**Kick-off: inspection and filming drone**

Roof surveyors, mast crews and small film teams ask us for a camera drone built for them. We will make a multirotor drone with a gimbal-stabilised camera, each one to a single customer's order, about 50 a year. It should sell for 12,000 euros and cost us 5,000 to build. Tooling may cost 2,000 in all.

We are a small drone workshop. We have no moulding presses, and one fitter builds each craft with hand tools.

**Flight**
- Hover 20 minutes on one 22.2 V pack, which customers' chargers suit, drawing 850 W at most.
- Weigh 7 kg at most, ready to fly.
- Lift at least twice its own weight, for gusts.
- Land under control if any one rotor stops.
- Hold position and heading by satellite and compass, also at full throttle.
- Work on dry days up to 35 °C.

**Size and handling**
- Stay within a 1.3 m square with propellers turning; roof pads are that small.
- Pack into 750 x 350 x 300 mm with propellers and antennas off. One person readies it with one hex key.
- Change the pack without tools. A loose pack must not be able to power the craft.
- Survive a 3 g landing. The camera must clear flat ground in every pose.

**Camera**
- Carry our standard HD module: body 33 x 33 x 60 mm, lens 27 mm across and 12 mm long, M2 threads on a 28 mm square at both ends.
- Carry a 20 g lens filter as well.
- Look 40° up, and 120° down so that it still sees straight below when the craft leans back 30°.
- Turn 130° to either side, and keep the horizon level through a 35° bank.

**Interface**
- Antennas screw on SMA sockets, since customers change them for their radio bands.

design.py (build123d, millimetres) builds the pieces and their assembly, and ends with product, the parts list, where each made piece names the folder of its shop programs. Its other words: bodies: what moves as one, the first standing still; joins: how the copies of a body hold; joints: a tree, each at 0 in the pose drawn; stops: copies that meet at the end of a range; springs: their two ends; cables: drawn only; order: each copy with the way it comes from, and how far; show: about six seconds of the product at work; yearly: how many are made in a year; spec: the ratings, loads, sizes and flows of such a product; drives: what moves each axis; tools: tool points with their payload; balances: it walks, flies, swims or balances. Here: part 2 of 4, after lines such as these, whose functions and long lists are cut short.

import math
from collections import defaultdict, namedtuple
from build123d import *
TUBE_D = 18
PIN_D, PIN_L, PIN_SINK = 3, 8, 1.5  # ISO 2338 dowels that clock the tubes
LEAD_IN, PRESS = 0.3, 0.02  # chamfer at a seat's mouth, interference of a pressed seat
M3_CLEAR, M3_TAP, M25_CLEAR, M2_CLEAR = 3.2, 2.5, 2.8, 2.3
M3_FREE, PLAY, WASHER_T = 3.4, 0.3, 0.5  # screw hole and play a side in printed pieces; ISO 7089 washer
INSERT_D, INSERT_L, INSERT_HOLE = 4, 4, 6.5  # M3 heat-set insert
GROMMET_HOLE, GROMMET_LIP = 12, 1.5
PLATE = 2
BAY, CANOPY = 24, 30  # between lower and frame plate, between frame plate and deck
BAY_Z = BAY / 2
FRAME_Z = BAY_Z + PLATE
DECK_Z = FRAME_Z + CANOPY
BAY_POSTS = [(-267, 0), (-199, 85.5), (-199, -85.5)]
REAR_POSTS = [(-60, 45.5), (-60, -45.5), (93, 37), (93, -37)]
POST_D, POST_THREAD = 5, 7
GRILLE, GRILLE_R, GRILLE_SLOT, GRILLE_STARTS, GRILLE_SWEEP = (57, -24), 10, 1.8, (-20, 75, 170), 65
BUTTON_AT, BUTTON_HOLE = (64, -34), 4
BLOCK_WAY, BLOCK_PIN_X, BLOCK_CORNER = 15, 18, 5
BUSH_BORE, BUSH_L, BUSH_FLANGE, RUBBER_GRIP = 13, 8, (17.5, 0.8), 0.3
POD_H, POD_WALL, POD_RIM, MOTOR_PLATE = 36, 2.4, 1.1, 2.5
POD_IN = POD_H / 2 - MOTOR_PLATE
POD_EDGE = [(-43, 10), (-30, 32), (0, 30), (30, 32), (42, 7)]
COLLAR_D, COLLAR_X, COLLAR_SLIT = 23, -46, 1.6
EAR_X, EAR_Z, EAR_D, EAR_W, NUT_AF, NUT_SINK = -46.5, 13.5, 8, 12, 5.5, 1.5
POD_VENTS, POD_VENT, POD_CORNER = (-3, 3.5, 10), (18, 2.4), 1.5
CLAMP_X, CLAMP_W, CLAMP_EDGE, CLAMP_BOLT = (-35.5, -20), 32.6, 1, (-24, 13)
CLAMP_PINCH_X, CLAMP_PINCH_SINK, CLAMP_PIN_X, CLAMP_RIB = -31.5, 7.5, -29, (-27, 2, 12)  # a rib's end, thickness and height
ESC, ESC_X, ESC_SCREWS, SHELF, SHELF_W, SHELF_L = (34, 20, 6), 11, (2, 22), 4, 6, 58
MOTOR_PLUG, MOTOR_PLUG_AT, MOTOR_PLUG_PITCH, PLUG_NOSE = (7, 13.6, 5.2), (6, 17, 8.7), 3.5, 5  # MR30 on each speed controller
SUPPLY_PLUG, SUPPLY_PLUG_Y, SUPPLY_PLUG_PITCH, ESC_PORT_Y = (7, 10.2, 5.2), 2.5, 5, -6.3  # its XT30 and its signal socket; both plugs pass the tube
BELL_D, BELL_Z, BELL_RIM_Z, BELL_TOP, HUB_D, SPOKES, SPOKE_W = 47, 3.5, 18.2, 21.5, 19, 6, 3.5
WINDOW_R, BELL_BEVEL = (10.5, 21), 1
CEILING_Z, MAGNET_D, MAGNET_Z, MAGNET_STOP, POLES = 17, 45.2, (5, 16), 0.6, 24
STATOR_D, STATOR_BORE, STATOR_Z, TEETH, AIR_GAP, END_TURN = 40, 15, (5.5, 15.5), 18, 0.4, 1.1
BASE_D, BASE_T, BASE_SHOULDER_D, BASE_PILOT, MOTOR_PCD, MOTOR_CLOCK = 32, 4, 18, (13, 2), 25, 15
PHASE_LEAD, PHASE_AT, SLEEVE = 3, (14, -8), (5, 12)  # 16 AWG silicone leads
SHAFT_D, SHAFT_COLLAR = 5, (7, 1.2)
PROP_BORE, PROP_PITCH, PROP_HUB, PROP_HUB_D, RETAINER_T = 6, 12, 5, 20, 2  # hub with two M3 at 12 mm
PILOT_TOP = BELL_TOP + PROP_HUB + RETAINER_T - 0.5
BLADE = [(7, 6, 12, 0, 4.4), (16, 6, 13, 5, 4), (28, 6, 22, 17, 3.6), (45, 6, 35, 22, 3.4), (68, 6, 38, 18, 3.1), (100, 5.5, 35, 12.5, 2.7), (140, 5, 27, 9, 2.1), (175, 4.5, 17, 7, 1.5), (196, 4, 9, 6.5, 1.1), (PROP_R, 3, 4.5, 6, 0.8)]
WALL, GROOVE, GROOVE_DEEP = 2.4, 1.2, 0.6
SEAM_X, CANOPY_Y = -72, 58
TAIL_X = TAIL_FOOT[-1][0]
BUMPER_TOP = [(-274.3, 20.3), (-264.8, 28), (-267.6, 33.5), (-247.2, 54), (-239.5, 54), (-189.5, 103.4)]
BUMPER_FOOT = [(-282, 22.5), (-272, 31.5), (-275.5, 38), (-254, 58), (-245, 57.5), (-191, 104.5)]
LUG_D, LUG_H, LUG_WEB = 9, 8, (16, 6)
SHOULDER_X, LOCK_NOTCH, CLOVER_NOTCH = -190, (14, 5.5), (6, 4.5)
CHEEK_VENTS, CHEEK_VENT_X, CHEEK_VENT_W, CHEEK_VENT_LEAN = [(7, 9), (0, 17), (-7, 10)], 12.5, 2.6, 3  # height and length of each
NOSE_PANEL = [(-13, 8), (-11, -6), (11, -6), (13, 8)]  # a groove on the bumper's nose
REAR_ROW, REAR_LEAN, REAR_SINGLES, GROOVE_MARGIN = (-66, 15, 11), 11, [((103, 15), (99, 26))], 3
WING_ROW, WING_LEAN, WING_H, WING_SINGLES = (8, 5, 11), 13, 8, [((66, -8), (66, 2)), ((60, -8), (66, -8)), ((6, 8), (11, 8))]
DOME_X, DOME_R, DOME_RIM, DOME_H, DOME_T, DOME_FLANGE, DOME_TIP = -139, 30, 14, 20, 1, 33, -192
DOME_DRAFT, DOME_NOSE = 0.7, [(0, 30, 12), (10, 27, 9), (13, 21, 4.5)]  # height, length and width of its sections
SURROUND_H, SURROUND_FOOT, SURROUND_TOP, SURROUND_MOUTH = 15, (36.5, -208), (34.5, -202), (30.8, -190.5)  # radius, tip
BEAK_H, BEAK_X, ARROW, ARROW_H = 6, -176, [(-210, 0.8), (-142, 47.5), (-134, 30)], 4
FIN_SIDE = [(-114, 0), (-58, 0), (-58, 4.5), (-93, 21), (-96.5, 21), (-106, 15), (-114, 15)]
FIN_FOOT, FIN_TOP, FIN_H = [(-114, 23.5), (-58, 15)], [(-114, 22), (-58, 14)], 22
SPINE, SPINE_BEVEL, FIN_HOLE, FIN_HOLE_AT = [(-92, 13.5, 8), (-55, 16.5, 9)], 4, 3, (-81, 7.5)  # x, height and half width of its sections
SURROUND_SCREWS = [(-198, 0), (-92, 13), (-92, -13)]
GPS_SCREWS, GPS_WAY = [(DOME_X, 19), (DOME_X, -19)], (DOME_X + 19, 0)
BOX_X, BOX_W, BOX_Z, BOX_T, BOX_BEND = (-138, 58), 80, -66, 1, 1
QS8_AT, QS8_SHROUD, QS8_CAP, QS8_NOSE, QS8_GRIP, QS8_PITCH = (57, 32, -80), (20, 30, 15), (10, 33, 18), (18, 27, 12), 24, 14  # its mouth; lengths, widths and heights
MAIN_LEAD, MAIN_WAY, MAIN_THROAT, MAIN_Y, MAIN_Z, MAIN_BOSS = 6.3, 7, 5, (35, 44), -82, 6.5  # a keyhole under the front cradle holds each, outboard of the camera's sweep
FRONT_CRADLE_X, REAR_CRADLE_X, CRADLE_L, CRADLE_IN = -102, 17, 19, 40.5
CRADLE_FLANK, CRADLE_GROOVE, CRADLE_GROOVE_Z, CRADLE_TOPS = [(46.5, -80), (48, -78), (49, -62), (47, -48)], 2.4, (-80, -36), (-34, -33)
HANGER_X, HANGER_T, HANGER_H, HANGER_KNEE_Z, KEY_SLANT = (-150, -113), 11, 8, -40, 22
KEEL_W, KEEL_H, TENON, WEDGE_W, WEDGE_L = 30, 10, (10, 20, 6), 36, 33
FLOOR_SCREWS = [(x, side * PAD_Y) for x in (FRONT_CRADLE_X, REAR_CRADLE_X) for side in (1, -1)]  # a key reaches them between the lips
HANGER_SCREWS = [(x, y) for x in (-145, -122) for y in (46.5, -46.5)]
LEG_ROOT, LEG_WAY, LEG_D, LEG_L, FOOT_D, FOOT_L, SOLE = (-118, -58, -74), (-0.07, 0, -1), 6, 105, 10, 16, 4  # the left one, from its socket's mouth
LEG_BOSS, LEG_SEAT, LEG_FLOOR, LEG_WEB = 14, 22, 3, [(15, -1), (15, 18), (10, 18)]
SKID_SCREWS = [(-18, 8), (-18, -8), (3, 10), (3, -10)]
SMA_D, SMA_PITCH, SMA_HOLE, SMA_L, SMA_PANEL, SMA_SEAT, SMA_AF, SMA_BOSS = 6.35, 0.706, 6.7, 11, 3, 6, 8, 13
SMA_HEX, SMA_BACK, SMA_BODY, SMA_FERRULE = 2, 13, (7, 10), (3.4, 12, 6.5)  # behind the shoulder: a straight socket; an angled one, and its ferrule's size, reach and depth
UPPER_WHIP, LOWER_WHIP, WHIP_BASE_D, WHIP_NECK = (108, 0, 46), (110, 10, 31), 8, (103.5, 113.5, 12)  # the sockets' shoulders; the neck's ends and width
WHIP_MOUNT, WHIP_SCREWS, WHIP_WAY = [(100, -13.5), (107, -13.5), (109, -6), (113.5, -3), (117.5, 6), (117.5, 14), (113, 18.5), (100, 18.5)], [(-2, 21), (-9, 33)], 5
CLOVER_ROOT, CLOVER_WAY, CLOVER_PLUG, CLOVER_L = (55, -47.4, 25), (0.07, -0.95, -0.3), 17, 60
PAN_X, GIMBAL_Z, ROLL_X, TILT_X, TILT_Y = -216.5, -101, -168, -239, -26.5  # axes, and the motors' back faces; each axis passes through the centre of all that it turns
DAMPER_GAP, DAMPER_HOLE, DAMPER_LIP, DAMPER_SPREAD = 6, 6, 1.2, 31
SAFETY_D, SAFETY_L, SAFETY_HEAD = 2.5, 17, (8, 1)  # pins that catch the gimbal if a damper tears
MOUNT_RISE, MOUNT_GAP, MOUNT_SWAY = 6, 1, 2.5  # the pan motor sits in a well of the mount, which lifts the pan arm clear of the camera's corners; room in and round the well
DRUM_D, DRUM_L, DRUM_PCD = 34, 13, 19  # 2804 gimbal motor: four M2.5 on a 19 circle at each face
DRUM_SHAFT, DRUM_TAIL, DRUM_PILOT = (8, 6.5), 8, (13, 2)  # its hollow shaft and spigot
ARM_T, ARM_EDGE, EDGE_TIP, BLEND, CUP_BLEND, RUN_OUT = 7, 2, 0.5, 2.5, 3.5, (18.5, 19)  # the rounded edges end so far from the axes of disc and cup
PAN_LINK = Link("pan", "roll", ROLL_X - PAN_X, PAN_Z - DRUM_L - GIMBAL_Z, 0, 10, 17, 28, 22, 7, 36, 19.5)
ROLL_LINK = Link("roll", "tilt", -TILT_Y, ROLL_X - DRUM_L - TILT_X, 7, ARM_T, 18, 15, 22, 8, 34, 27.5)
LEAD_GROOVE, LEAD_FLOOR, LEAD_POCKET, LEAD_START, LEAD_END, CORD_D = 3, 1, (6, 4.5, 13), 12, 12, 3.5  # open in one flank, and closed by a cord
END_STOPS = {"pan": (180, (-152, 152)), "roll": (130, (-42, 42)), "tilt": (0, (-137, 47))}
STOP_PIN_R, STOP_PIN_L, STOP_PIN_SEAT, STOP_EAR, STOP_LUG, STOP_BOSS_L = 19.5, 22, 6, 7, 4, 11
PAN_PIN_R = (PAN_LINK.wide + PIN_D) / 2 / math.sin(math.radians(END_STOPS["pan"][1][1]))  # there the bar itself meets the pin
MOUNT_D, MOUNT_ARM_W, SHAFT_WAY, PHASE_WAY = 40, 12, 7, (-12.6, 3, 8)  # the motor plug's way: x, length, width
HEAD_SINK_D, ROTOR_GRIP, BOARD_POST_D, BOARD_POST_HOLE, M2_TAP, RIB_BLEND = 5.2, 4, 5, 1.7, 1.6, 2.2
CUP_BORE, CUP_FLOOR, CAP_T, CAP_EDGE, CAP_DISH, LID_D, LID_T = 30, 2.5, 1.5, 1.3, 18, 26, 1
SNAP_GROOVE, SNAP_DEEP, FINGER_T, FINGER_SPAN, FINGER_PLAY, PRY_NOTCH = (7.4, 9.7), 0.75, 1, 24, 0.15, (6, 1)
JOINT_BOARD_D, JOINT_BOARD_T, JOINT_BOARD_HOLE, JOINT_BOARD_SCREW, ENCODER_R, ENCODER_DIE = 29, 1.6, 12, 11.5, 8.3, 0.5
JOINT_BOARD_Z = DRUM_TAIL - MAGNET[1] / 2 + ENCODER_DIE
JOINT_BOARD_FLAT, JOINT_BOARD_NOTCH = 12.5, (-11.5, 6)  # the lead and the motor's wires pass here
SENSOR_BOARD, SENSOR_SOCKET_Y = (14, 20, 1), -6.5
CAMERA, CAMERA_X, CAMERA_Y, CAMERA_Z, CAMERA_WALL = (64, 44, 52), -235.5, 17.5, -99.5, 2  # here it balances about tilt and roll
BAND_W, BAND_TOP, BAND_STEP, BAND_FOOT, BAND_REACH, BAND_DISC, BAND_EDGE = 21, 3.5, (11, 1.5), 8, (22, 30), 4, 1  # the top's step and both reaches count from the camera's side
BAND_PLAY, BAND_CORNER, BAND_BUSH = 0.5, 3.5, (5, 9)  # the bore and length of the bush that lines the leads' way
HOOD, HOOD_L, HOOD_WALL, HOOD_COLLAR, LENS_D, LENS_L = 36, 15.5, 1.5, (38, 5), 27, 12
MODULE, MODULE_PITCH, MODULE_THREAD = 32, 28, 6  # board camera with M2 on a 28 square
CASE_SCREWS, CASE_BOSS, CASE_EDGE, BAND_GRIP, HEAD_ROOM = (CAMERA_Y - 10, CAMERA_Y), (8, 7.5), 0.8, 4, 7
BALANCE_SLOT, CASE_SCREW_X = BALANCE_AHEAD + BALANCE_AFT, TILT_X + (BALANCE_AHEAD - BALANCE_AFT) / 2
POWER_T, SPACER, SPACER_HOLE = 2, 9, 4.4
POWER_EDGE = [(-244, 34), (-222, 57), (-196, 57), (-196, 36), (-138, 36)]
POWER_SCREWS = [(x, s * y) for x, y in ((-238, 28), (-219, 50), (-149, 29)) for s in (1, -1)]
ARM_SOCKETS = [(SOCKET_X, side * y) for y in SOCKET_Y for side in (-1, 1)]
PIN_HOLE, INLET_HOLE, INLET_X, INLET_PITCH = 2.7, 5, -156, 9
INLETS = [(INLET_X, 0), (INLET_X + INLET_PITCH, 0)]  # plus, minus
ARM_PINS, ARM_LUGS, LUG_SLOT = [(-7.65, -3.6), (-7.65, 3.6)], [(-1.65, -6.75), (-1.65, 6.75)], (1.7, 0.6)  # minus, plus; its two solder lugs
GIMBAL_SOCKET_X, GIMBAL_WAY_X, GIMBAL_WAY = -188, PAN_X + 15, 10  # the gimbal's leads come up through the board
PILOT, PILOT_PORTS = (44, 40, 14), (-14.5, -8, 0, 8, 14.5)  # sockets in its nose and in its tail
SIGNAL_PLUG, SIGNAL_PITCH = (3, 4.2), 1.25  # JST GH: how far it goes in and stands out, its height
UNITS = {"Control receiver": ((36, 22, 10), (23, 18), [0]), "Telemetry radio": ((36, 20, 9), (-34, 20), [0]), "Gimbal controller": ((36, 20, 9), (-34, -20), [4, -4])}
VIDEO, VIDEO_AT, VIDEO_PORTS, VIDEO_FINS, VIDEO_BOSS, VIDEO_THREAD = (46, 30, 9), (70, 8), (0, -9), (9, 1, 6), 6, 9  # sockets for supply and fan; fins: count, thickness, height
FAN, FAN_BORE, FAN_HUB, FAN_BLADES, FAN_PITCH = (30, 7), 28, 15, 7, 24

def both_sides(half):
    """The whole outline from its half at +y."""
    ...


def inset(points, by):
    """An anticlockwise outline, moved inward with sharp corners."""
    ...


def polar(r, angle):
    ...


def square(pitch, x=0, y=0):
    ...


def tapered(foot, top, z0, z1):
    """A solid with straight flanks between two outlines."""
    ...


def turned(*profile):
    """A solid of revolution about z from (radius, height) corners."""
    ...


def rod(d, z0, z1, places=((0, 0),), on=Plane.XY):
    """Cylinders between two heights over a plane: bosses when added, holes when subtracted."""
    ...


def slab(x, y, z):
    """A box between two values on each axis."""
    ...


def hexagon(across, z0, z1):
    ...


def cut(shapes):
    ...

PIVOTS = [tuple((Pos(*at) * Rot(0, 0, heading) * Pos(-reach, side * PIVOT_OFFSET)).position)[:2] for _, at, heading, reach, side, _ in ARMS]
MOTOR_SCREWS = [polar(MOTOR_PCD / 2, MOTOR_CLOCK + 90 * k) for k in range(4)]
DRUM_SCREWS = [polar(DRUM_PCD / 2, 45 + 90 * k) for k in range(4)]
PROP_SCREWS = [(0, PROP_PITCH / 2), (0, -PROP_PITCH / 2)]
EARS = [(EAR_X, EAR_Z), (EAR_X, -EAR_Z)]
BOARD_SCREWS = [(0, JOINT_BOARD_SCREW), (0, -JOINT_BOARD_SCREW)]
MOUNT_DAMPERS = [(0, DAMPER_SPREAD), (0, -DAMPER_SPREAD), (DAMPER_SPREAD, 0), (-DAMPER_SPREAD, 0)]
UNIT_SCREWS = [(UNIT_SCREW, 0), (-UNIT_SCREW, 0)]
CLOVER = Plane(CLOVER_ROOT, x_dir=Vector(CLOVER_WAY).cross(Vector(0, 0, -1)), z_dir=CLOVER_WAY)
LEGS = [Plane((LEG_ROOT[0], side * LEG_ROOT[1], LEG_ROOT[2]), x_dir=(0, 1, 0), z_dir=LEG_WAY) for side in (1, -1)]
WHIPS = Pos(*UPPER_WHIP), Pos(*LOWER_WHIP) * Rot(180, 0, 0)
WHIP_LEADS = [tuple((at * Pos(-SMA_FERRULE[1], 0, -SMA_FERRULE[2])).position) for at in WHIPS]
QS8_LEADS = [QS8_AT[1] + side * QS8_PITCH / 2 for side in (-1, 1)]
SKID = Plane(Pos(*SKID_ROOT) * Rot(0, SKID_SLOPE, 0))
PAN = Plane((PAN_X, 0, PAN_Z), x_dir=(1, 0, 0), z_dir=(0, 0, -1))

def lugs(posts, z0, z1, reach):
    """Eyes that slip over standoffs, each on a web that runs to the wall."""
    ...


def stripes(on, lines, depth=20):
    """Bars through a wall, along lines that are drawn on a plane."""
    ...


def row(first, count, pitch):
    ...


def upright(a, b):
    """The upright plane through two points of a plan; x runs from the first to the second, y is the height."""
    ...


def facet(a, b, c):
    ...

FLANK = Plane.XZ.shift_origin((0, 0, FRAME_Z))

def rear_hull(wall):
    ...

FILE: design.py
def make_rear_cover():
    lines = [((x + REAR_LEAN, GROOVE_MARGIN), (x, CANOPY - GROOVE_MARGIN - 1)) for x in row(*REAR_ROW)] + REAR_SINGLES
    whip_wall = Plane.YZ.offset(TAIL_X)
    with BuildPart() as part:
        add(rear_hull(0))
        cut(rear_hull(WALL))
        cut(stripes(FLANK, lines, CANOPY_Y + 1) - rear_hull(GROOVE_DEEP) - slab((0, 130), (-40, 40), (0, DECK_Z)))
        add(lugs(REAR_POSTS, DECK_Z - LUG_H, DECK_Z, (90, -90, 90, -90)) & rear_hull(1))
        with BuildSketch(Plane.XY.offset(DECK_Z)):  # brace between the front eyes
            SlotCenterPoint((REAR_POSTS[0][0], 0), REAR_POSTS[0], LUG_WEB[1])
        extrude(amount=-LUG_H / 2)
        cut(rod(POST_D + 2 * PLAY, FRAME_Z, DECK_Z, REAR_POSTS))
        add(rod(SMA_BOSS, -2, SMA_PANEL, on=CLOVER))
        cut(rod(SMA_HOLE, 0, SMA_PANEL, on=CLOVER) + [CLOVER * hexagon(SMA_AF + PLAY, -5, 0)])  # the pocket keeps the socket from turning
        cut(slab((CLOVER_ROOT[0] - CLOVER_NOTCH[0] / 2, CLOVER_ROOT[0] + CLOVER_NOTCH[0] / 2), (-CANOPY_Y, 0), (FRAME_Z, FRAME_Z + CLOVER_NOTCH[1])))
        cut(rod(M3_FREE, -WALL - 1, 1, WHIP_SCREWS, whip_wall))
        cut(rod(WHIP_WAY, -WALL - 1, 1, [(y, z) for _, y, z in WHIP_LEADS], whip_wall))  # ways for the whips' leads
    return part.part


def bumper_hull(wall):
    back = [(-120, 104)]
    return tapered(inset(both_sides(BUMPER_FOOT + back), wall), inset(both_sides(BUMPER_TOP + back), wall), -BAY_Z, BAY_Z)


def make_bumper():
    wing, cheek = upright(BUMPER_TOP[4], BUMPER_TOP[5]), upright(BUMPER_TOP[2], BUMPER_TOP[3])
    lines = [((x, -WING_H), (x + WING_LEAN, WING_H)) for x in row(*WING_ROW)] + WING_SINGLES
    with BuildPart() as slots:
        with BuildSketch(cheek):
            for z, length in CHEEK_VENTS:
                x, up, lean = length / 2, CHEEK_VENT_W / 2, CHEEK_VENT_LEAN / 2
                with Locations((CHEEK_VENT_X, z)):
                    Polygon((lean - x, -up), (lean + x, -up), (x - lean, up), (-x - lean, up), align=None)
        extrude(amount=9, both=True)
        add(stripes(wing, lines, 6) - bumper_hull(GROOVE_DEEP))
        mirror(about=Plane.XZ)
    with BuildPart() as part:
        add(bumper_hull(0))
        cut(bumper_hull(WALL))
        split(bisect_by=Plane.YZ.offset(BUMPER_TOP[-1][0]), keep=Keep.BOTTOM)
        add(lugs(BAY_POSTS, -BAY_Z, BAY_Z, (180, 135, -135)) & bumper_hull(1))
        nose = slab((BUMPER_FOOT[0][0], BAY_POSTS[0][0]), (-BUMPER_TOP[0][1], BUMPER_TOP[0][1]), (-BAY_Z, BAY_Z))
        add((bumper_hull(1) & nose) - bumper_hull(WALL + 2 * GROOVE_DEEP))  # the wall is thicker behind the nose's groove
        cut(rod(POST_D + 2 * PLAY, -BAY_Z, BAY_Z, BAY_POSTS))
        cut(slots.part)
        cut(stripes(Plane.YZ.offset(BUMPER_TOP[0][0]), zip(NOSE_PANEL, NOSE_PANEL[1:]), 10) - bumper_hull(GROOVE_DEEP))
    return part.part


def make_pod_shell():
    """Fairing between the two motor plates; its slit collar is drawn onto the tube."""
    edge, h, inner_end = both_sides(POD_EDGE), POD_H / 2, POD_EDGE[0][0]
    with BuildPart() as vents:
        with BuildSketch(upright(POD_EDGE[3], POD_EDGE[4])):
            with Locations(*[(math.dist(*POD_EDGE[3:]) / 2, z) for z in POD_VENTS]):
                Rectangle(*POD_VENT)
        extrude(amount=POD_WALL + 0.3, both=True)
        mirror(about=Plane.XZ)
    with BuildPart() as part:
        with BuildSketch():
            Polygon(*edge, align=None)
            fillet(vertices(), POD_CORNER)
        extrude(amount=h, both=True)
        add(rod(COLLAR_D, COLLAR_X, inner_end + 2, on=Plane.YZ))
        with BuildSketch(Plane.XZ):
            with Locations((EAR_X, 0)):
                SlotCenterToCenter(2 * EAR_Z, EAR_D, rotation=90)
                Rectangle(EAR_D / 2, 2 * EAR_Z + EAR_D, align=(Align.MIN, Align.CENTER))
        extrude(amount=EAR_W / 2, both=True)
        with BuildSketch():
            Polygon(*inset(edge, POD_WALL), align=None)
        extrude(amount=h, both=True, mode=Mode.SUBTRACT)
        with BuildSketch(Plane.XY.offset(POD_IN - PLAY), Plane.XY.offset(-h)):  # recesses for the motor plates, which bear on clamps and standoffs
            Polygon(*inset(edge, POD_RIM), align=None)
        extrude(amount=MOTOR_PLATE + PLAY, mode=Mode.SUBTRACT)
        with BuildSketch():  # bars that carry the speed controllers
            with Locations(*[(x, 0) for x in ESC_SCREWS]):
                Rectangle(SHELF_W, SHELF_L)
                Circle(M2_CLEAR / 2, mode=Mode.SUBTRACT)
        extrude(amount=SHELF / 2, both=True)
        with BuildSketch():  # ribs that the clamp drops between
            for side in (1, -1):
                with Locations(((CLAMP_X[0] - 2 + CLAMP_RIB[0]) / 2, side * (CLAMP_W / 2 + PLAY + CLAMP_RIB[1] / 2))):
                    Rectangle(CLAMP_RIB[0] - CLAMP_X[0] + 2, CLAMP_RIB[1])
            Polygon(*inset(edge, POD_RIM), align=None, mode=Mode.INTERSECT)
        extrude(amount=CLAMP_RIB[2] / 2, both=True)
        cut(rod(TUBE_D + 0.2, EAR_X - EAR_D, inner_end + 4, on=Plane.YZ))
        cut(slab((EAR_X - EAR_D, inner_end + 4), (-COLLAR_SLIT / 2, COLLAR_SLIT / 2), (-h, h)))
        cut(rod(M3_FREE, -EAR_W, EAR_W, EARS, Plane.XZ))
        with BuildSketch(Plane.XZ.offset(-EAR_W / 2)):  # pockets that hold the nuts
            with Locations(*EARS):
                RegularPolygon((NUT_AF + PLAY) / 2, 6, major_radius=False, rotation=30)
        extrude(amount=NUT_SINK, mode=Mode.SUBTRACT)
        cut(vents.part)
    return part.part


def teardrop(r, tip):
    """A circle about the dome's axis, drawn out to a point ahead of it."""
    touch = math.degrees(math.acos(r / (DOME_X - tip)))
    x, y = polar(r, 180 - touch)
    with BuildSketch() as sketch:
        with BuildLine():
            Polyline((DOME_X + x, y), (tip, 0), (DOME_X + x, -y))
            ThreePointArc((DOME_X + x, -y), (DOME_X + r, 0), (DOME_X + x, y))
        make_face()
    return sketch.sketch


def dome_body(wall):
    r = DOME_R - wall
    with BuildPart() as part:
        with BuildSketch(Plane.XZ.shift_origin((DOME_X, 0, 0))):
            with BuildLine():
                Polyline((0, DOME_H - wall), (0, 0), (r, 0), (r - DOME_DRAFT, DOME_RIM - wall / 2))
                TangentArc((0, DOME_H - wall), (r - DOME_DRAFT, DOME_RIM - wall / 2), tangent=(1, 0))
            make_face()
        revolve(axis=Axis((DOME_X, 0, 0), (0, 0, 1)))
        for z, length, width in DOME_NOSE:  # it points the way of flight
            with BuildSketch(Plane.XY.offset(min(z, DOME_NOSE[-1][0] - wall))):
                with Locations((DOME_X - DOME_R, 0)):
                    SlotOverall(length - 2 * wall, width - 2 * wall)
        loft(ruled=True)
    return part.part


def make_dome():
    with BuildPart() as part:
        extrude(teardrop(DOME_FLANGE, DOME_TIP), DOME_T)
        add(dome_body(0))
        cut(dome_body(DOME_T))
    return part.part


def make_dome_surround():
    """Traps the dome's flange: an arrowhead in front, a fin behind."""
    h, tip = SURROUND_H, SURROUND_FOOT[1]
    with BuildPart() as fin:
        with BuildSketch(Plane.XZ):
            Polygon(*FIN_SIDE, align=None)
        extrude(amount=DOME_R, both=True)
        add(tapered(both_sides(FIN_FOOT), both_sides(FIN_TOP), 0, FIN_H), mode=Mode.INTERSECT)
        for x, high, wide in SPINE:
            with BuildSketch(Plane.YZ.offset(x)):
                Polygon((-wide, 0), (wide, 0), (wide, high - SPINE_BEVEL), (wide / 3, high), (-wide / 3, high), (-wide, high - SPINE_BEVEL), align=None)
        loft(ruled=True)
    with BuildPart() as part:
        for z, plan in ((0, SURROUND_FOOT), (h, SURROUND_TOP)):
            with BuildSketch(Plane.XY.offset(z)):
                add(teardrop(*plan))
        loft(ruled=True)
        split(bisect_by=facet((tip, 0, BEAK_H), (tip, 1, BEAK_H), (BEAK_X, 0, h)), keep=Keep.BOTTOM)
        with BuildSketch():
            Polygon(*both_sides(ARROW), align=None)
        extrude(amount=ARROW_H)
        add(fin.part)
        extrude(teardrop(*SURROUND_MOUTH), h + 1, mode=Mode.SUBTRACT)
        extrude(teardrop(DOME_FLANGE + 0.5, DOME_TIP - 0.8), DOME_T, mode=Mode.SUBTRACT)
        cut(rod(FIN_HOLE, -DOME_R, DOME_R, [FIN_HOLE_AT], Plane.XZ))
        cut(rod(INSERT_D, 0, INSERT_HOLE, SURROUND_SCREWS))
    return part.part


def make_whip_mount():
    """Both sockets slide in from the cover's side, one beside the other; a channel holds each hexagon against turning."""
    (nose, tail, wide), key, corner, (x, y, z) = WHIP_NECK, (SMA_AF + PLAY) / 2, SMA_AF / math.sqrt(3) + PLAY, LOWER_WHIP
    with BuildPart() as part:
        with BuildSketch(Plane.XY.offset(FRAME_Z)):
            Polygon(*WHIP_MOUNT, align=None)
        extrude(amount=CANOPY)
        with BuildSketch(Plane.XY.offset(DECK_Z)):
            Polygon((nose, -wide / 2), (UPPER_WHIP[0], -wide / 2), (tail, -wide / 4), (tail, wide / 2), (nose, wide / 2), align=None)
        extrude(amount=UPPER_WHIP[2] + SMA_PANEL - DECK_Z)
        for at in WHIPS:
            with BuildSketch(Plane(at)):
                SlotCenterPoint((-SMA_FERRULE[1], 0), (0, 0), SMA_HOLE)
            extrude(amount=SMA_PANEL, mode=Mode.SUBTRACT)
            with BuildSketch(Plane(at)):
                Polygon((-SMA_FERRULE[1], -key), (corner / 2, -key), (corner, 0), (corner / 2, key), (-SMA_FERRULE[1], key), align=None)
            extrude(amount=-SMA_BODY[1] - PLAY, mode=Mode.SUBTRACT)
        cut(slab((TAIL_X, x + SMA_BOSS), (y - SMA_BOSS / 2, y + SMA_BOSS), (FRAME_Z, z - SMA_PANEL)))  # room for the lower whip's nut and knuckle
        cut(rod(INSERT_D, 0, INSERT_HOLE, WHIP_SCREWS, Plane.YZ.offset(TAIL_X)))
    return part.part


def cradle(x, top):
    """A U round the battery box."""
    edge = CRADLE_FLANK[-1][0]
    half = [*CRADLE_FLANK, (edge, top), (CRADLE_IN, top), (CRADLE_IN, BOX_Z + 1), (CRADLE_IN - 1, BOX_Z)]
    with BuildPart() as part:
        with BuildSketch(Plane.YZ.offset(x)):
            Polygon(*half, *[(-y, z) for y, z in half[::-1]], align=None)
        extrude(amount=CRADLE_L / 2, both=True)
        for side in (1, -1):
            cut(slab((x - CRADLE_GROOVE / 2, x + CRADLE_GROOVE / 2), (side * (edge - 1), side * (edge + 3)), CRADLE_GROOVE_Z))
        cut(rod(INSERT_D, BOX_Z - INSERT_HOLE, BOX_Z, FLOOR_SCREWS))
    return part.part


def tenon(play=0):
    """The keel's nose, which enters the front cradle"""
    (length, width, height), x, z = TENON, FRONT_CRADLE_X + CRADLE_L / 2, BOX_Z - KEEL_H
    return slab((x - length - play, x + PLAY), (-width / 2 - play, width / 2 + play), (z - play, z + height + play))


def make_front_cradle():
    """Hangs the battery box's nose from the lower plate, and holds the legs."""
    x0, x1, top, r = FRONT_CRADLE_X - CRADLE_L / 2, FRONT_CRADLE_X + CRADLE_L / 2, -FRAME_Z, LEG_BOSS / 2
    (nose, tail), low = HANGER_X, top - HANGER_H
    with BuildPart() as sides:
        with BuildSketch(Plane.XZ.offset(CRADLE_IN)):
            Polygon((nose, top), (nose, low), (x0, HANGER_KNEE_Z), (x1, CRADLE_TOPS[0]), (x1, low), (tail, low), (tail, top), align=None)
        extrude(amount=HANGER_T)
        with BuildSketch(LEGS[0]):
            Circle(r)
            Polygon((0, -r), *LEG_WEB, (0, r), align=None)
        extrude(amount=-LEG_SEAT - LEG_FLOOR)
        with Locations(LEGS[0].location):
            CounterSinkHole((LEG_D + PLAY) / 2, LEG_D / 2 + 2 * LEAD_IN, LEG_SEAT, 90)
            Hole(M3_FREE / 2, LEG_SEAT + LEG_FLOOR)
        cut(rod(4, 0, 30, on=Plane(Pos(*PIVOTS[2], top) * Rot(180 - KEY_SLANT, 0, 0))))  # a ball-end key reaches the rear pivot's screw here
        mirror(about=Plane.XZ)
    with BuildPart() as part:
        add(cradle(FRONT_CRADLE_X, CRADLE_TOPS[0]))
        add(sides.part)
        with BuildSketch(Plane.YZ.offset(x0)):  # keyholes for the main leads
            SlotCenterPoint((sum(MAIN_Y) / 2, MAIN_Z), (MAIN_Y[1], MAIN_Z), 2 * MAIN_BOSS)
        extrude(amount=CRADLE_L)
        for y in MAIN_Y:
            cut(rod(MAIN_WAY, x0, x1, [(y, MAIN_Z)], Plane.YZ) + [slab((x0, x1), (y - MAIN_THROAT / 2, y + MAIN_THROAT / 2), (MAIN_Z - MAIN_BOSS, MAIN_Z))])
        cut(tenon(PLAY))
        cut(rod(INSERT_D, top - INSERT_HOLE, top, HANGER_SCREWS))
    return part.part


def make_rear_cradle():
    """Carries the skid; its keel takes the skid's moment forward to the other cradle."""
    tail, keel_z, keel_y = REAR_CRADLE_X + CRADLE_L / 2, BOX_Z - KEEL_H, (-KEEL_W / 2, KEEL_W / 2)
    with BuildPart() as wedge:
        add(slab((tail - WEDGE_L, tail), (-WEDGE_W / 2, WEDGE_W / 2), (keel_z - CRADLE_L, BOX_Z)))
        split(bisect_by=SKID)
    with BuildPart() as part:
        add(cradle(REAR_CRADLE_X, CRADLE_TOPS[1]))
        add(slab((FRONT_CRADLE_X + CRADLE_L / 2 + PLAY, tail), keel_y, (keel_z, BOX_Z)))
        add(tenon())
        chamfer(part.faces().sort_by(Axis.X)[0].edges(), 1)
        add(wedge.part)
        cut(rod(MAIN_WAY, tail - CRADLE_L, tail, [(y, QS8_AT[2]) for y in QS8_LEADS], Plane.YZ))  # the main leads pass under it
        cut(rod(INSERT_D, 0, INSERT_HOLE, SKID_SCREWS, SKID))
    return part.part


# ================================================================ gimbal
def motor_seat(on, pilot, screw_hole):
    """Holes for a motor's spigot, screws and plug, and for the screws of the joint board behind it"""
    r, (x, length, width) = pilot / 2, PHASE_WAY
    with BuildPart() as holes:
        with BuildSketch(on):
            with Locations((x, 0)):
                SlotOverall(width, length, rotation=90)
        extrude(amount=-CUP_FLOOR)
        add(on * turned((0, -CUP_FLOOR), (r, -CUP_FLOOR), (r, -LEAD_IN), (r + LEAD_IN, 0), (0, 0)))
        add(rod(screw_hole, -JOINT_BOARD_Z, 0, BOARD_SCREWS, on) + rod(M25_CLEAR, -CUP_FLOOR, 0, DRUM_SCREWS, on))
    return holes.part


def sector(on, start, angle, *profile):
    """Part of a ring about a plane's axis, from (radius, height) corners."""
    with BuildPart() as part:
        with BuildSketch(Plane(on.location * Rot(0, 0, start) * Rot(90, 0, 0))):
            Polygon(*profile, align=None)
        revolve(axis=Axis(on.origin, on.z_dir), revolution_arc=angle)
    return part.part


def stop_pin_at(joint):
    return polar(PAN_PIN_R if joint == "pan" else STOP_PIN_R, END_STOPS[joint][0])


def stop_lugs(joint, turn=0):
    """Angles of the two lugs that meet a joint's pin"""
    (pin, (least, most)), half = END_STOPS[joint], math.degrees(math.asin((STOP_LUG + PIN_D) / 2 / STOP_PIN_R))
    return [] if joint == "pan" else [pin - most - half + turn, pin - least + half + turn]

def hub(d, lugs=(), ear=None, bar=None):
    """A circle with the lugs that meet a stop pin or the ear that holds one, and with the start of a bar along x: its length, width and blend."""
    def roots():
        return [v for v in sketch.vertices() if abs(math.hypot(v.X, v.Y) - d / 2) < 1e-4 and abs(v.Y) > 1e-4]

    with BuildSketch() as sketch:
        Circle(d / 2)
        for angle in lugs:
            SlotCenterPoint(polar(STOP_PIN_R / 2, angle), polar(STOP_PIN_R, angle), STOP_LUG)
        if ear:
            with Locations(ear):
                Circle(STOP_EAR / 2)
        if lugs or ear:
            fillet(roots(), CUP_BLEND if ear else BLEND)
        if bar:
            Rectangle(*bar[:2], align=(Align.MIN, Align.CENTER))
            fillet([v for v in roots() if v.X > 0 and abs(abs(v.Y) - bar[1] / 2) < 1e-4], bar[2])
    return sketch.sketch


def rotor_seat(thick=ARM_T):
    """Sunk holes for the screws of a motor's output face, which lies at z = 0."""
    return rod(M25_CLEAR, 0, thick, DRUM_SCREWS) + rod(HEAD_SINK_D, ROTOR_GRIP, thick, DRUM_SCREWS)


def make_gimbal_mount():
    pin = [stop_pin_at("pan")]
    with BuildPart() as part:
        with BuildSketch(PAN.offset(MOUNT_RISE)):
            for angle in (0, 90):
                SlotCenterToCenter(2 * DAMPER_SPREAD, MOUNT_ARM_W, rotation=angle)
        extrude(amount=-PLATE)
        add(rod(MOUNT_D, -CUP_FLOOR, MOUNT_RISE, on=PAN) + rod(BOARD_POST_D, -JOINT_BOARD_Z, 0, BOARD_SCREWS, PAN) + rod(STOP_EAR, MOUNT_RISE - CUP_FLOOR, STOP_BOSS_L, pin, PAN))
        cut(rod(DRUM_D + 2 * MOUNT_GAP, 0, STOP_BOSS_L, on=PAN))
        cut(motor_seat(PAN, DRUM_PILOT[0] + PLAY, BOARD_POST_HOLE))
        cut(rod(DAMPER_HOLE, MOUNT_RISE - PLATE, MOUNT_RISE, MOUNT_DAMPERS, PAN))
        with Locations(PAN.location * Pos(*pin[0], STOP_BOSS_L)):
            CounterSinkHole((PIN_D + PLAY) / 2, (PIN_D + PLAY) / 2 + LEAD_IN, STOP_PIN_SEAT, 90)
    return part.part


def seat_of(link):
    """The back face of the motor that a link carries; x points along the bar."""
    return Plane((link.reach, 0, link.drop), x_dir=(0, 0, -1), z_dir=(-1, 0, 0))


def disc_plan(link, bar=RUN_OUT[0]):
    return hub(DRUM_D, stop_lugs(link.turned_by, 90), bar=(bar, link.wide, link.web))


def cup_plan(link, bar=RUN_OUT[1], ear=True):
    """The ear holds the stop pin of the motor on this cup."""
    return hub(link.cup_d, ear=ear and stop_pin_at(link.carries), bar=bar and (bar, link.wide, CUP_BLEND))


def cup_floor_plan():
    """The bore, less two ribs for the joint board"""
    with BuildSketch() as sketch:
        Circle(CUP_BORE / 2)
        for x, y in BOARD_SCREWS:
            SlotCenterPoint((x, 1.5 * y), (x, y), BOARD_POST_D, mode=Mode.SUBTRACT)
        fillet([v for v in sketch.vertices() if abs(v.Y) > JOINT_BOARD_SCREW + 1], RIB_BLEND)
    return sketch.sketch


def along_the_bar(link, inside, radius, start, end):
    """A way round a link's bend, seen from the flank: so far inside its outer faces, from a distance off the disc's axis to one off the cup's."""
    x, z = link.reach + link.gap + link.thick - inside[0], inside[1]
    into = max(0, start - x + radius)
    with BuildLine() as way:
        if start < x - radius:
            Line((start, z), (x - radius, z))
        RadiusArc((x - radius + into, z + radius - math.sqrt(radius ** 2 - into ** 2)), (x, z + radius), -radius)
        Line((x, z + radius), (x, link.drop - end))
    return way.wire()


def lead_way(link, start=LEAD_START, end=LEAD_END):
    """The middle of the lead's groove"""
    return along_the_bar(link, (ARM_T / 2, ARM_T / 2), link.outside - ARM_T / 2, start, end)


def rounded_edges(link):
    """What is taken off the bar's edges; the rounding runs out short of disc and cup"""
    ends, tip = [end + ARM_EDGE + EDGE_TIP for end in RUN_OUT], EDGE_TIP
    with BuildPart() as part:
        for inside, radius in (((-tip, -tip), link.outside + tip), ((link.thick + tip, ARM_T + tip), link.inside - tip)):
            way, flank = along_the_bar(link, inside, radius, *ends), Plane.XZ.offset(link.wide / 2)
            with BuildPart(mode=Mode.PRIVATE) as rim:
                with BuildSketch(flank):
                    SlotArc(way, 2 * (tip + ARM_EDGE) + 1)
                    SlotArc(way, 2 * tip, mode=Mode.SUBTRACT)
                extrude(amount=-ARM_EDGE - 1)
                fillet(faces().sort_by(Axis.Y)[0].inner_wires()[0].edges(), ARM_EDGE)
            with BuildSketch(flank):
                SlotArc(way, 2 * (tip + ARM_EDGE))
            extrude(amount=-ARM_EDGE)
            cut(rim.part)
        mirror(about=Plane.XZ)
    return part.part


def make_link(link):
    seat, near, far, r = seat_of(link), link.reach + link.gap, link.reach + link.gap + link.thick, CUP_BORE / 2
    (groove_in, groove_out), (notch_w, notch_deep), (pocket_w, pocket_deep, pocket_end) = (z - link.cup_l for z in SNAP_GROOVE), PRY_NOTCH, LEAD_POCKET
    with BuildPart() as part:
        with BuildSketch(Plane.XZ):
            Polygon((0, 0), (far, 0), (far, link.drop), (near, link.drop), (near, ARM_T), (0, ARM_T), align=None)
            fillet(vertices().sort_by_distance((far, 0, 0))[0], link.outside)
            fillet(vertices().sort_by_distance((near, ARM_T, 0))[0], link.inside)
        extrude(amount=link.wide / 2, both=True)
        cut(rounded_edges(link))
        extrude(disc_plan(link), ARM_T, dir=(0, 0, 1))
        add(rod(link.cup_d, -link.cup_l, 0, on=seat))
        extrude(seat.offset(-link.gap) * cup_plan(link, ear=not link.gap), link.thick, dir=(1, 0, 0))
        if link.gap:
            extrude(seat * cup_plan(link, bar=None), link.gap, dir=(1, 0, 0))
        # The bore, with the groove that the cap snaps into and a notch to pry the cap off
        cut(seat * turned((0, -JOINT_BOARD_Z), (r, -JOINT_BOARD_Z), (r, groove_out), (r + SNAP_DEEP, groove_out), (r + SNAP_DEEP, groove_in), (r, groove_in),
                          (r, LEAD_IN - link.cup_l), (r + LEAD_IN, -link.cup_l), (0, -link.cup_l)))
        cut(seat * slab((0, link.cup_d), (-notch_w / 2, notch_w / 2), (-link.cup_l, notch_deep - link.cup_l)))
        extrude(seat.offset(-CUP_FLOOR) * cup_floor_plan(), JOINT_BOARD_Z - CUP_FLOOR, dir=(1, 0, 0), mode=Mode.SUBTRACT)
        cut([motor_seat(seat, DRUM_PILOT[0], 2), *rotor_seat()])
        cut(rod(PIN_D - PRESS, -STOP_PIN_SEAT - 0.5, 0, [stop_pin_at(link.carries)], seat))
        with BuildSketch():  # the lead comes out of the shaft into this pocket
            SlotCenterPoint((pocket_end / 2, 0), (pocket_end, 0), pocket_w)
        extrude(amount=pocket_deep, mode=Mode.SUBTRACT)
        with BuildSketch(Plane.XZ.offset(LEAD_FLOOR)):
            SlotArc(lead_way(link), LEAD_GROOVE)
        extrude(amount=link.cup_d, mode=Mode.SUBTRACT)
    return part.part


def make_pan_arm():
    """From the pan motor's output back and down to the roll motor's cup."""
    return make_link(PAN_LINK)


def make_roll_arm():
    """From the roll motor's output out and forward to the tilt motor's cup."""
    with BuildPart() as part:
        add(make_link(ROLL_LINK))
        cut(rod(LID_D + 2 * PLAY, ARM_T - LID_T, ARM_T))
    return part.part


def make_lead_cord(link):
    """Pressed into the groove over the lead."""
    way = Plane.XZ.offset((link.wide - CORD_D) / 2) * lead_way(link, LEAD_START + 1, RUN_OUT[1])
    with BuildPart() as part:
        with BuildSketch(Plane(way @ 0, z_dir=way % 0)):
            Circle(CORD_D / 2)
        sweep(path=way)
    return part.part


def make_roll_lid():
    """Hides the roll arm's screws and its lead."""
    with BuildPart() as part:
        add(rod(LID_D, 0, LID_T))
    return part.part


def make_joint_cap():
    """Closes a joint housing; three fingers snap into its groove, with 30 degrees to go in and 45 to come out."""
    r, barb, dish = CUP_BORE / 2 - FINGER_PLAY, SNAP_DEEP - 0.05, CAP_DISH / 2
    near, far = SNAP_GROOVE[0] - 0.1, SNAP_GROOVE[1] - 0.1
    finger = (r - FINGER_T, 0), (r, 0), (r, near), (r + barb, near + barb), (r + barb, near + barb + 0.2), (r - 0.1, far), (r - FINGER_T, far)
    with BuildPart() as part:
        add(turned((0, 0), (DRUM_D / 2, 0), (DRUM_D / 2, -CAP_T), (dish, -CAP_T), (dish - 0.6, 0.5 - CAP_T), (0, 0.5 - CAP_T)))
        fillet(part.edges().group_by(Axis.Z)[0].sort_by(SortBy.LENGTH)[-1], CAP_EDGE)
        add([sector(Plane.XY, 60 + 120 * k - FINGER_SPAN / 2, FINGER_SPAN, *finger) for k in range(3)])
    return part.part


def band_sizes():
    """On the tilt motor's output face, where y points down: the camera's top, underside and near side, and the places of its screws."""
    face = TILT_Y + DRUM_L
    return GIMBAL_Z - CAMERA_Z - CAMERA[2] / 2, GIMBAL_Z - CAMERA_Z + CAMERA[2] / 2, CAMERA_Y - CAMERA[1] / 2 - face, [y - face for y in CASE_SCREWS]


def make_camera_cradle():
    """A band round the camera, on a disc; slots let the camera slide until it balances."""
    top, under, side, screws = band_sizes()
    (step, drop), (top_end, foot_end), foot = BAND_STEP, (side + reach for reach in BAND_REACH), Plane.XZ.offset(-under)
    inner, outer, sole = top - BAND_PLAY, top - BAND_PLAY - BAND_TOP, under + BAND_FOOT
    with BuildPart() as part:
        with BuildSketch(Plane.YZ):
            Polygon((outer + drop, BAND_DISC), (sole, BAND_DISC), (sole, foot_end), (under, foot_end), (under, side), (inner, side), (inner, top_end), (outer, top_end),
                    (outer, side + step), (outer + drop, side + step), align=None)
            chamfer(vertices().group_by(Axis.Y)[0], BAND_EDGE)
        extrude(amount=BAND_W / 2, both=True)
        extrude(hub(DRUM_D, stop_lugs("tilt")), BAND_DISC, dir=(0, 0, 1))
        cut(rotor_seat(side) + rod(SHAFT_WAY, 0, side))
        with BuildSketch(foot):
            with Locations(*[(0, z) for z in screws]):
                SlotCenterToCenter(BALANCE_SLOT, M3_FREE)
        extrude(amount=-BAND_FOOT, mode=Mode.SUBTRACT)
        with BuildSketch(foot.offset(-BAND_GRIP)):
            with Locations((0, sum(screws) / 2)):
                RectangleRounded(BALANCE_SLOT + HEAD_ROOM, screws[1] - screws[0] + HEAD_ROOM, BAND_CORNER)
        extrude(amount=-BAND_FOOT, mode=Mode.SUBTRACT)
    return part.part


def make_camera_case():
    """Built about the camera's middle; the lens looks along -x."""
    (l, w, h), t = (size / 2 for size in CAMERA), CAMERA_WALL
    seats = [(CASE_SCREW_X - CAMERA_X, y - CAMERA_Y) for y in CASE_SCREWS]
    with BuildPart() as part:
        add(slab((t - l, l), (-w, w), (-h, h)))
        chamfer(part.edges().filter_by(Axis.X), CASE_EDGE)
        cut(slab((-l, l - t), (t - w, w - t), (t - h, h - t)))
        add(rod(CASE_BOSS[0], t - h, CASE_BOSS[1] - h, seats))
        cut(rod(INSERT_D, -h, INSERT_HOLE - h, seats))
        cut(rod(M2_CLEAR, l - t, l, square(MODULE_PITCH), Plane.YZ))
        with BuildSketch(Plane.XZ.offset(w)):  # way for the leads
            with Locations((seats[0][0], GIMBAL_Z - CAMERA_Z)):
                SlotCenterToCenter(BALANCE_SLOT, SHAFT_WAY)
        extrude(amount=-t, mode=Mode.SUBTRACT)
    return part.part


def make_camera_front():
    (l, w, h), t = (size / 2 for size in CAMERA), CAMERA_WALL
    with BuildPart() as part:
        add(slab((-l, t - l), (-w, w), (-h, h)))
        chamfer(part.edges().filter_by(Axis.X), CASE_EDGE)
        lip = w - t - PLAY, h - t - PLAY  # locates it in the case
        add(slab((t - l, t + 2 - l), (-lip[0], lip[0]), (-lip[1], lip[1])) - slab((-l, l), (1.5 - lip[0], lip[0] - 1.5), (1.5 - lip[1], lip[1] - 1.5)))
        cut(rod(LENS_D + 2 * PLAY, -l, t - l, on=Plane.YZ) + rod(M2_CLEAR, -l, t - l, square(MODULE_PITCH), Plane.YZ))
    return part.part


def make_lens_hood():
    with BuildPart() as part:
        with BuildSketch():
            RectangleRounded(HOOD, HOOD, 1.2)
        extrude(amount=HOOD_L)
        add(rod(HOOD_COLLAR[0], 0, HOOD_COLLAR[1]))
        r = HOOD / 2 - HOOD_WALL
        cut(slab((-r, r), (-r, r), (CAMERA_WALL, HOOD_L)))
        cut(rod(LENS_D + 2 * PLAY, 0, HOOD_L) + rod(M2_CLEAR, 0, HOOD_L, square(MODULE_PITCH)))
    return part.part


# ================================================================ circuit boards
def make_power_board():
    with BuildPart() as part:
        with BuildSketch():
            Polygon(*both_sides(POWER_EDGE), align=None)
            fillet(vertices(), 1)
        extrude(amount=POWER_T)
        with Locations(*POWER_SCREWS):
            Hole(SPACER_HOLE / 2)
        with Locations(*[(x + u, y + v) for x, y in ARM_SOCKETS for u, v in ARM_PINS]):
            Hole(PIN_HOLE / 2)
        with Locations(*INLETS):
            Hole(INLET_HOLE / 2)
        with BuildSketch():
            with Locations(*[(x + u, y + v) for x, y in ARM_SOCKETS for u, v in ARM_LUGS]):
                SlotOverall(*LUG_SLOT)
            with Locations((GIMBAL_WAY_X, 0)):
                Circle(GIMBAL_WAY / 2)
        extrude(amount=POWER_T, mode=Mode.SUBTRACT)
    return part.part


def make_joint_board():
    with BuildPart() as part:
        with BuildSketch():
            Circle(JOINT_BOARD_D / 2)
            with Locations((JOINT_BOARD_FLAT, 0)):
                Rectangle(JOINT_BOARD_D, JOINT_BOARD_D, align=(Align.MIN, Align.CENTER), mode=Mode.SUBTRACT)
            with Locations((JOINT_BOARD_NOTCH[0], 0)):
                RectangleRounded(JOINT_BOARD_D, JOINT_BOARD_NOTCH[1], 1, align=(Align.MAX, Align.CENTER), mode=Mode.SUBTRACT)
        extrude(amount=JOINT_BOARD_T)
        cut(rod(JOINT_BOARD_HOLE, 0, JOINT_BOARD_T) + rod(2.4, 0, JOINT_BOARD_T, BOARD_SCREWS))
    return part.part


def make_camera_inertial_sensor():
    """Reads the camera's rates and attitude onto the gimbal's bus; its bare underside is bonded to the camera."""
    with BuildPart() as part:
        with BuildSketch():
            RectangleRounded(*SENSOR_BOARD[:2], 1)
        extrude(amount=SENSOR_BOARD[2])
    return part.part


# ================================================================ bought units
def make_propeller(hand):
    """16 x 5.4 inch; hand 1 lifts when it turns anticlockwise, -1 clockwise, so that a pair's torques cancel."""
    # A lower propeller has the opposite twist, and is not an upper one turned over
    foil = [(0, 0), (0.08, 0.42), (0.3, 0.56), (0.65, 0.42), (1, 0), (0.65, -0.2), (0.3, -0.42), (0.08, -0.36)]
    sections = []
    for r, lead, chord, angle, thick in BLADE:
        across, down = polar(1, angle)
        rise = angle / 15 if hand > 0 else 0.6 * chord * down  # the lower blades are set up toward the pod
        on = Plane((r, hand * lead, rise), x_dir=(0, -hand * across, -down), z_dir=(-hand, 0, 0))
        points = [on.from_local_coords((u * chord, v * thick)) for u, v in foil]
        sections.append(Wire([Edge.make_spline(side, parameters=[0, 0.25, 0.5, 0.75, 1]) for side in (points[:5], points[4:] + points[:1])]))
    blade = Solid.make_loft(sections)
    with BuildPart() as part:
        Cylinder(PROP_HUB_D / 2, PROP_HUB)
        with PolarLocations(0, 2):
            add(blade)
        cut(rod(PROP_BORE, -PROP_HUB, PROP_HUB) + rod(M3_CLEAR, -PROP_HUB, PROP_HUB, PROP_SCREWS))
    return part.part


def make_motor_base():
    (pilot, deep), bore, room, neck = BASE_PILOT, SHAFT_D / 2 + 0.05, SHAFT_COLLAR[0] / 2 + 1, STATOR_BORE / 2
    r = pilot / 2 - 0.05
    with BuildPart() as part:
        add(turned((room, -deep), (r - LEAD_IN, -deep), (r, LEAD_IN - deep), (r, 0), (BASE_D / 2, 0), (BASE_D / 2, BASE_T), (BASE_SHOULDER_D / 2, BASE_T), (BASE_SHOULDER_D / 2, STATOR_Z[0]),
                   (neck, STATOR_Z[0]), (neck, STATOR_Z[1]), (bore, STATOR_Z[1]), (bore, 0), (room, 0)))
        cut(rod(3, 0, BASE_T, MOTOR_SCREWS))
        with Locations(PHASE_AT):
            Box(*SLEEVE, 2 * BASE_T, mode=Mode.SUBTRACT)
    return part.part


def make_lead_sleeve():
    with BuildPart() as part:
        with BuildSketch():
            with Locations(PHASE_AT):
                Rectangle(*SLEEVE)
                SlotCenterToCenter(2 * MOTOR_PLUG_PITCH, PHASE_LEAD + 0.5, rotation=90, mode=Mode.SUBTRACT)
        extrude(amount=BASE_T)
    return part.part


def bell_windows():
    with BuildSketch() as sketch:
        Circle(WINDOW_R[1])
        Circle(WINDOW_R[0], mode=Mode.SUBTRACT)
        with PolarLocations(BELL_D / 4, SPOKES, 30):
            Rectangle(BELL_D / 2, SPOKE_W, mode=Mode.SUBTRACT)
        fillet(sketch.vertices(), 2)
    return sketch.sketch


def make_motor_bell():
    r, seat, bore = BELL_D / 2, MAGNET_D / 2, SHAFT_D / 2
    with BuildPart() as part:
        add(turned((seat, BELL_Z), (r, BELL_Z), (r, BELL_RIM_Z - BELL_BEVEL), (r - BELL_BEVEL, BELL_RIM_Z + 0.2), (HUB_D / 2, BELL_TOP), (bore, BELL_TOP), (bore, CEILING_Z),
                   (seat - MAGNET_STOP, CEILING_Z), (seat - MAGNET_STOP, MAGNET_Z[1]), (seat, MAGNET_Z[1])))
        extrude(bell_windows(), BELL_TOP, mode=Mode.SUBTRACT)
        cut(rod(3, CEILING_Z, BELL_TOP, PROP_SCREWS))
    return part.part


def make_motor_shaft():
    (collar, t), r, head, low, high = SHAFT_COLLAR, SHAFT_D / 2, PROP_BORE / 2 - 0.02, -0.05, STATOR_Z[1] + 0.05
    return turned((0, low - t), (collar / 2, low - t), (collar / 2, low), (r, low), (r, high), (collar / 2, high), (collar / 2, CEILING_Z), (r, CEILING_Z), (r, BELL_TOP),
                  (head, BELL_TOP), (head, PILOT_TOP - LEAD_IN), (head - LEAD_IN, PILOT_TOP), (0, PILOT_TOP))


def make_stator():
    with BuildPart() as part:
        with BuildSketch(Plane.XY.offset(STATOR_Z[0])):
            Circle(STATOR_D / 2)
            Circle(STATOR_D / 2 - 0.9, mode=Mode.SUBTRACT)
            with PolarLocations(STATOR_D / 2, TEETH, 180 / TEETH):
                Rectangle(4, 1.4, mode=Mode.SUBTRACT)
            with PolarLocations(15, TEETH):
                Rectangle(9, 2)
            Circle(11.8)
            Circle(STATOR_BORE / 2, mode=Mode.SUBTRACT)
        extrude(amount=STATOR_Z[1] - STATOR_Z[0])
    return part.part


def make_winding():
    z0, z1 = STATOR_Z[0] - END_TURN, STATOR_Z[1] + END_TURN
    with BuildPart() as coil:
        add(tapered(*[[(12, -1.8), (18.6, -2.8), (18.6, 2.8), (12, 1.8)]] * 2, z0, z1))
        cut(slab((0, STATOR_D), (-1, 1), STATOR_Z))
    with BuildPart() as part:
        add(turned((12.4, z0), (18, z0), (18, z0 + 0.7), (12.4, z0 + 0.7)))
        with PolarLocations(0, TEETH):
            add(coil.part)
    return part.part


def make_magnet_ring():
    inner = STATOR_D / 2 + AIR_GAP
    with BuildPart() as part:
        with BuildSketch(Plane.XY.offset(MAGNET_Z[0])):
            Circle(MAGNET_D / 2)
            Circle(MAGNET_D / 2 - 0.8, mode=Mode.SUBTRACT)
            with PolarLocations(inner + 0.8, POLES):
                Rectangle(1.6, 4.4)
        extrude(amount=MAGNET_Z[1] - MAGNET_Z[0])
    return part.part


def make_ring(outer, bore, length):
    with BuildPart() as part:
        add(rod(outer, 0, length))
        cut(rod(bore, 0, length))
    return part.part


def make_cable_bush():
    (flange, t), r = BUSH_FLANGE, (BLOCK_WAY + RUBBER_GRIP) / 2
    return turned((BUSH_BORE / 2 + t, -t), (flange / 2, -t), (flange / 2, 0), (r, 0), (r, BUSH_L), (BUSH_BORE / 2, BUSH_L), (BUSH_BORE / 2, 0))


def make_grommet(length, width, radius):
    with BuildPart() as part:
        for grow, half, mode in ((GROMMET_LIP, PLATE / 2 + GROMMET_LIP, Mode.ADD), (2 * GROMMET_LIP, PLATE / 2, Mode.SUBTRACT), (0, PLATE / 2, Mode.ADD), (-GROMMET_LIP, PLATE / 2 + GROMMET_LIP, Mode.SUBTRACT)):
            with BuildSketch():
                Circle(radius + grow) if length == width else RectangleRounded(length + 2 * grow, width + 2 * grow, radius + grow)
            extrude(amount=half, both=True, mode=mode)
    return part.part


def make_foot():
    r, bore, top = FOOT_D / 2, (LEG_D - RUBBER_GRIP) / 2, LEG_L - FOOT_L
    return turned((0, LEG_L - SOLE), (bore, LEG_L - SOLE), (bore, top), (r - 1, top), (r, top + 1.5), (r, LEG_L - 1.5), (r - 1.5, LEG_L), (0, LEG_L))


def make_safety_pin():
    (head, t), r = SAFETY_HEAD, SAFETY_D / 2
    return turned((0, t), (head / 2, t), (head / 2, 0), (r, 0), (r, LEAD_IN - SAFETY_L), (r - LEAD_IN, -SAFETY_L), (0, -SAFETY_L))


def make_threaded_bush(body, length, shank, shank_length):
    """An M3 nut that stands on a sheet or a board, with its shank in the hole."""
    return turned((1.5, -shank_length), (shank / 2, -shank_length), (shank / 2, 0), (body / 2, 0), (body / 2, length), (1.5, length))


def plug_section(size, y, z, x0, x1, less=0):
    _, w, h = size
    return slab((x0, x1), (y - w / 2 + less, y + w / 2 - less), (z - h / 2 + less, z + h / 2 - less))


def signal_section(ways, x0, x1, less=0):
    return plug_section((0, (ways + 1) * SIGNAL_PITCH, SIGNAL_PLUG[1]), 0, 0, x0, x1, less)


def make_signal_plug(ways):
    """About the middle of its socket's mouth, which looks along -x."""
    with BuildPart() as part:
        add(signal_section(ways, -SIGNAL_PLUG[0], SIGNAL_PLUG[0], -PRESS))
    return part.part


def make_power_plug(size):
    """An XT30 or MR30, about the middle of its socket's mouth, which looks along -x."""
    with BuildPart() as part:
        add([plug_section(size, 0, 0, -size[0], 0), plug_section(size, 0, 0, 0, PLUG_NOSE, 0.8 - PRESS)])
    return part.part


def make_speed_controller():
    (l, w, h), (x, y, z) = ESC, MOTOR_PLUG_AT
    with BuildPart() as part:
        add(slab((ESC_X - l / 2, ESC_X + l / 2), (-w / 2, w / 2), (0, h)))
        add([plug_section(MOTOR_PLUG, y, z, x, x + 12), slab((x + PLUG_NOSE, x + 12), (w / 2, y), (0, z))])
        cut(plug_section(MOTOR_PLUG, y, z, x, x + PLUG_NOSE, 0.8))
        cut(plug_section(SUPPLY_PLUG, SUPPLY_PLUG_Y, h / 2, ESC_X - l / 2, ESC_X - l / 2 + PLUG_NOSE, 0.8))
        cut(Pos(ESC_X - l / 2, ESC_PORT_Y, h / 2) * signal_section(4, 0, SIGNAL_PLUG[0]))
        cut(rod(M2_CLEAR, 0, h, [(x, 0) for x in ESC_SCREWS]))
    return part.part


def make_gimbal_stator():
    (pilot, deep), bore = DRUM_PILOT, DRUM_SHAFT[0] / 2 + 0.05
    with BuildPart() as part:
        add(turned((bore, -deep), (pilot / 2 - 0.02, -deep), (pilot / 2 - 0.02, 0), (DRUM_D / 2, 0), (DRUM_D / 2, 1), (14, 1), (14, 8), (bore, 8)))
        cut(rod(2.5, 0, 5, DRUM_SCREWS))
    return part.part


def make_gimbal_rotor():
    r, (shaft, bore) = DRUM_D / 2, (d / 2 for d in DRUM_SHAFT)
    with BuildPart() as part:
        add(turned((bore, -DRUM_TAIL), (shaft, -DRUM_TAIL), (shaft, 8.1), (14.3, 8.1), (14.3, 1.3), (r, 1.3), (r, DRUM_L), (bore, DRUM_L)))
        cut(rod(2.5, DRUM_L - 4.7, DRUM_L, DRUM_SCREWS))
    return part.part


def make_camera():
    l, r, side = CAMERA[0] / 2 - CAMERA_WALL, LENS_D / 2, MODULE + 1
    with BuildPart() as part:
        Box(side, side, 2 * l)
        add(turned((0, l), (r, l), (r, l + LENS_L - 1), (r - 1, l + LENS_L), (10, l + LENS_L), (8, l + LENS_L - 2), (0, l + LENS_L - 2)))
        cut(rod(2, -l, MODULE_THREAD - l, square(MODULE_PITCH)) + rod(2, l - MODULE_THREAD, l, square(MODULE_PITCH)))
    return part.part


def make_lens():
    with BuildPart() as part:
        with BuildSketch(Plane.XZ):
            with BuildLine():
                Polyline((0, 1.8), (0, 0), (7.8, 0))
                TangentArc((0, 1.8), (7.8, 0), tangent=(1, 0))
            make_face()
        revolve(axis=Axis.Z)
    return part.part


def ports(size, across, end=-1):
    """The mouths of a unit's sockets, in its nose or its tail."""
    return [Pos(end * size[0] / 2, y, size[2] / 2) * Rot(0, 0, 180 * (end > 0)) for y in across]


def pilot_ports():
    """Ways and mouth of each: four arms and the supply in the nose; gimbal controller, button, satellite receiver and two radios in the tail."""
    return [(4 if y or end > 0 else 6, at) for end in (-1, 1) for y, at in zip(PILOT_PORTS, ports(PILOT, PILOT_PORTS, end))]


def make_unit(size, screws, sockets):
    """A cased module with M3 holes in its underside."""
    with BuildPart() as part:
        with BuildSketch():
            RectangleRounded(*size[:2], 2)
        extrude(amount=size[2])
        chamfer(part.edges().group_by(Axis.Z)[-1], 0.6)
        cut(rod(3, 0, 5, screws))
        cut([at * signal_section(ways, 0, SIGNAL_PLUG[0]) for ways, at in sockets])
    return part.part


def make_canopy_unit(name):
    size, _, across = UNITS[name]
    return make_unit(size, UNIT_SCREWS, [(4, at) for at in ports(size, across)])


def make_video_transmitter():
    """Built from the root of its fins, which point down."""
    (length, width, _), (count, thick, high), screws = VIDEO, VIDEO_FINS, square(FAN_PITCH)
    with BuildPart() as part:
        add(make_unit(VIDEO, [], [(4, at) for at in ports(VIDEO, VIDEO_PORTS)]))
        with BuildSketch():
            with GridLocations(0, (width - thick) / (count - 1), 1, count):
                Rectangle(length - 4, thick)
            with Locations(*screws):
                Rectangle(VIDEO_BOSS, VIDEO_BOSS)
        extrude(amount=-high)
        cut(rod(3, -high, VIDEO_THREAD - high, screws))
    return part.part


def make_fan():
    side, height = FAN
    with BuildPart() as part:
        with BuildSketch():
            RectangleRounded(side, side, (side - FAN_PITCH) / 2)
            Circle(FAN_BORE / 2, mode=Mode.SUBTRACT)
            with Locations(*square(FAN_PITCH)):
                Circle(M3_CLEAR / 2, mode=Mode.SUBTRACT)
        extrude(amount=height)
        with BuildSketch():
            with PolarLocations(FAN_BORE / 4, 4):
                Rectangle(FAN_BORE / 2 + 0.5, 1.5)
        extrude(amount=1)
        add(rod(FAN_HUB, 0, height - 0.5))
        with PolarLocations(FAN_BORE / 4, FAN_BLADES):
            with Locations((0, 0, height / 2 + 0.5)):
                Box(FAN_BORE / 2 - 1.5, 5, 0.6, rotation=(45, 0, 0))
    return part.part


def make_satellite_receiver():
    screws = [(0, y) for _, y in GPS_SCREWS]
    with BuildPart() as part:
        add(rod(6, 0, 6, screws) + rod(50, 6, 7.6) + [slab((-12.5, 12.5), (-12.5, 12.5), (7.6, 12))])
        cut(rod(3, 0, 5, screws))
    return part.part


def make_arming_button():
    with BuildPart() as part:
        add(rod(29, -8, 0) + rod(3.5, 0, PLATE + 1.2, [(BUTTON_AT[0] - GRILLE[0], BUTTON_AT[1] - GRILLE[1])]))
    return part.part
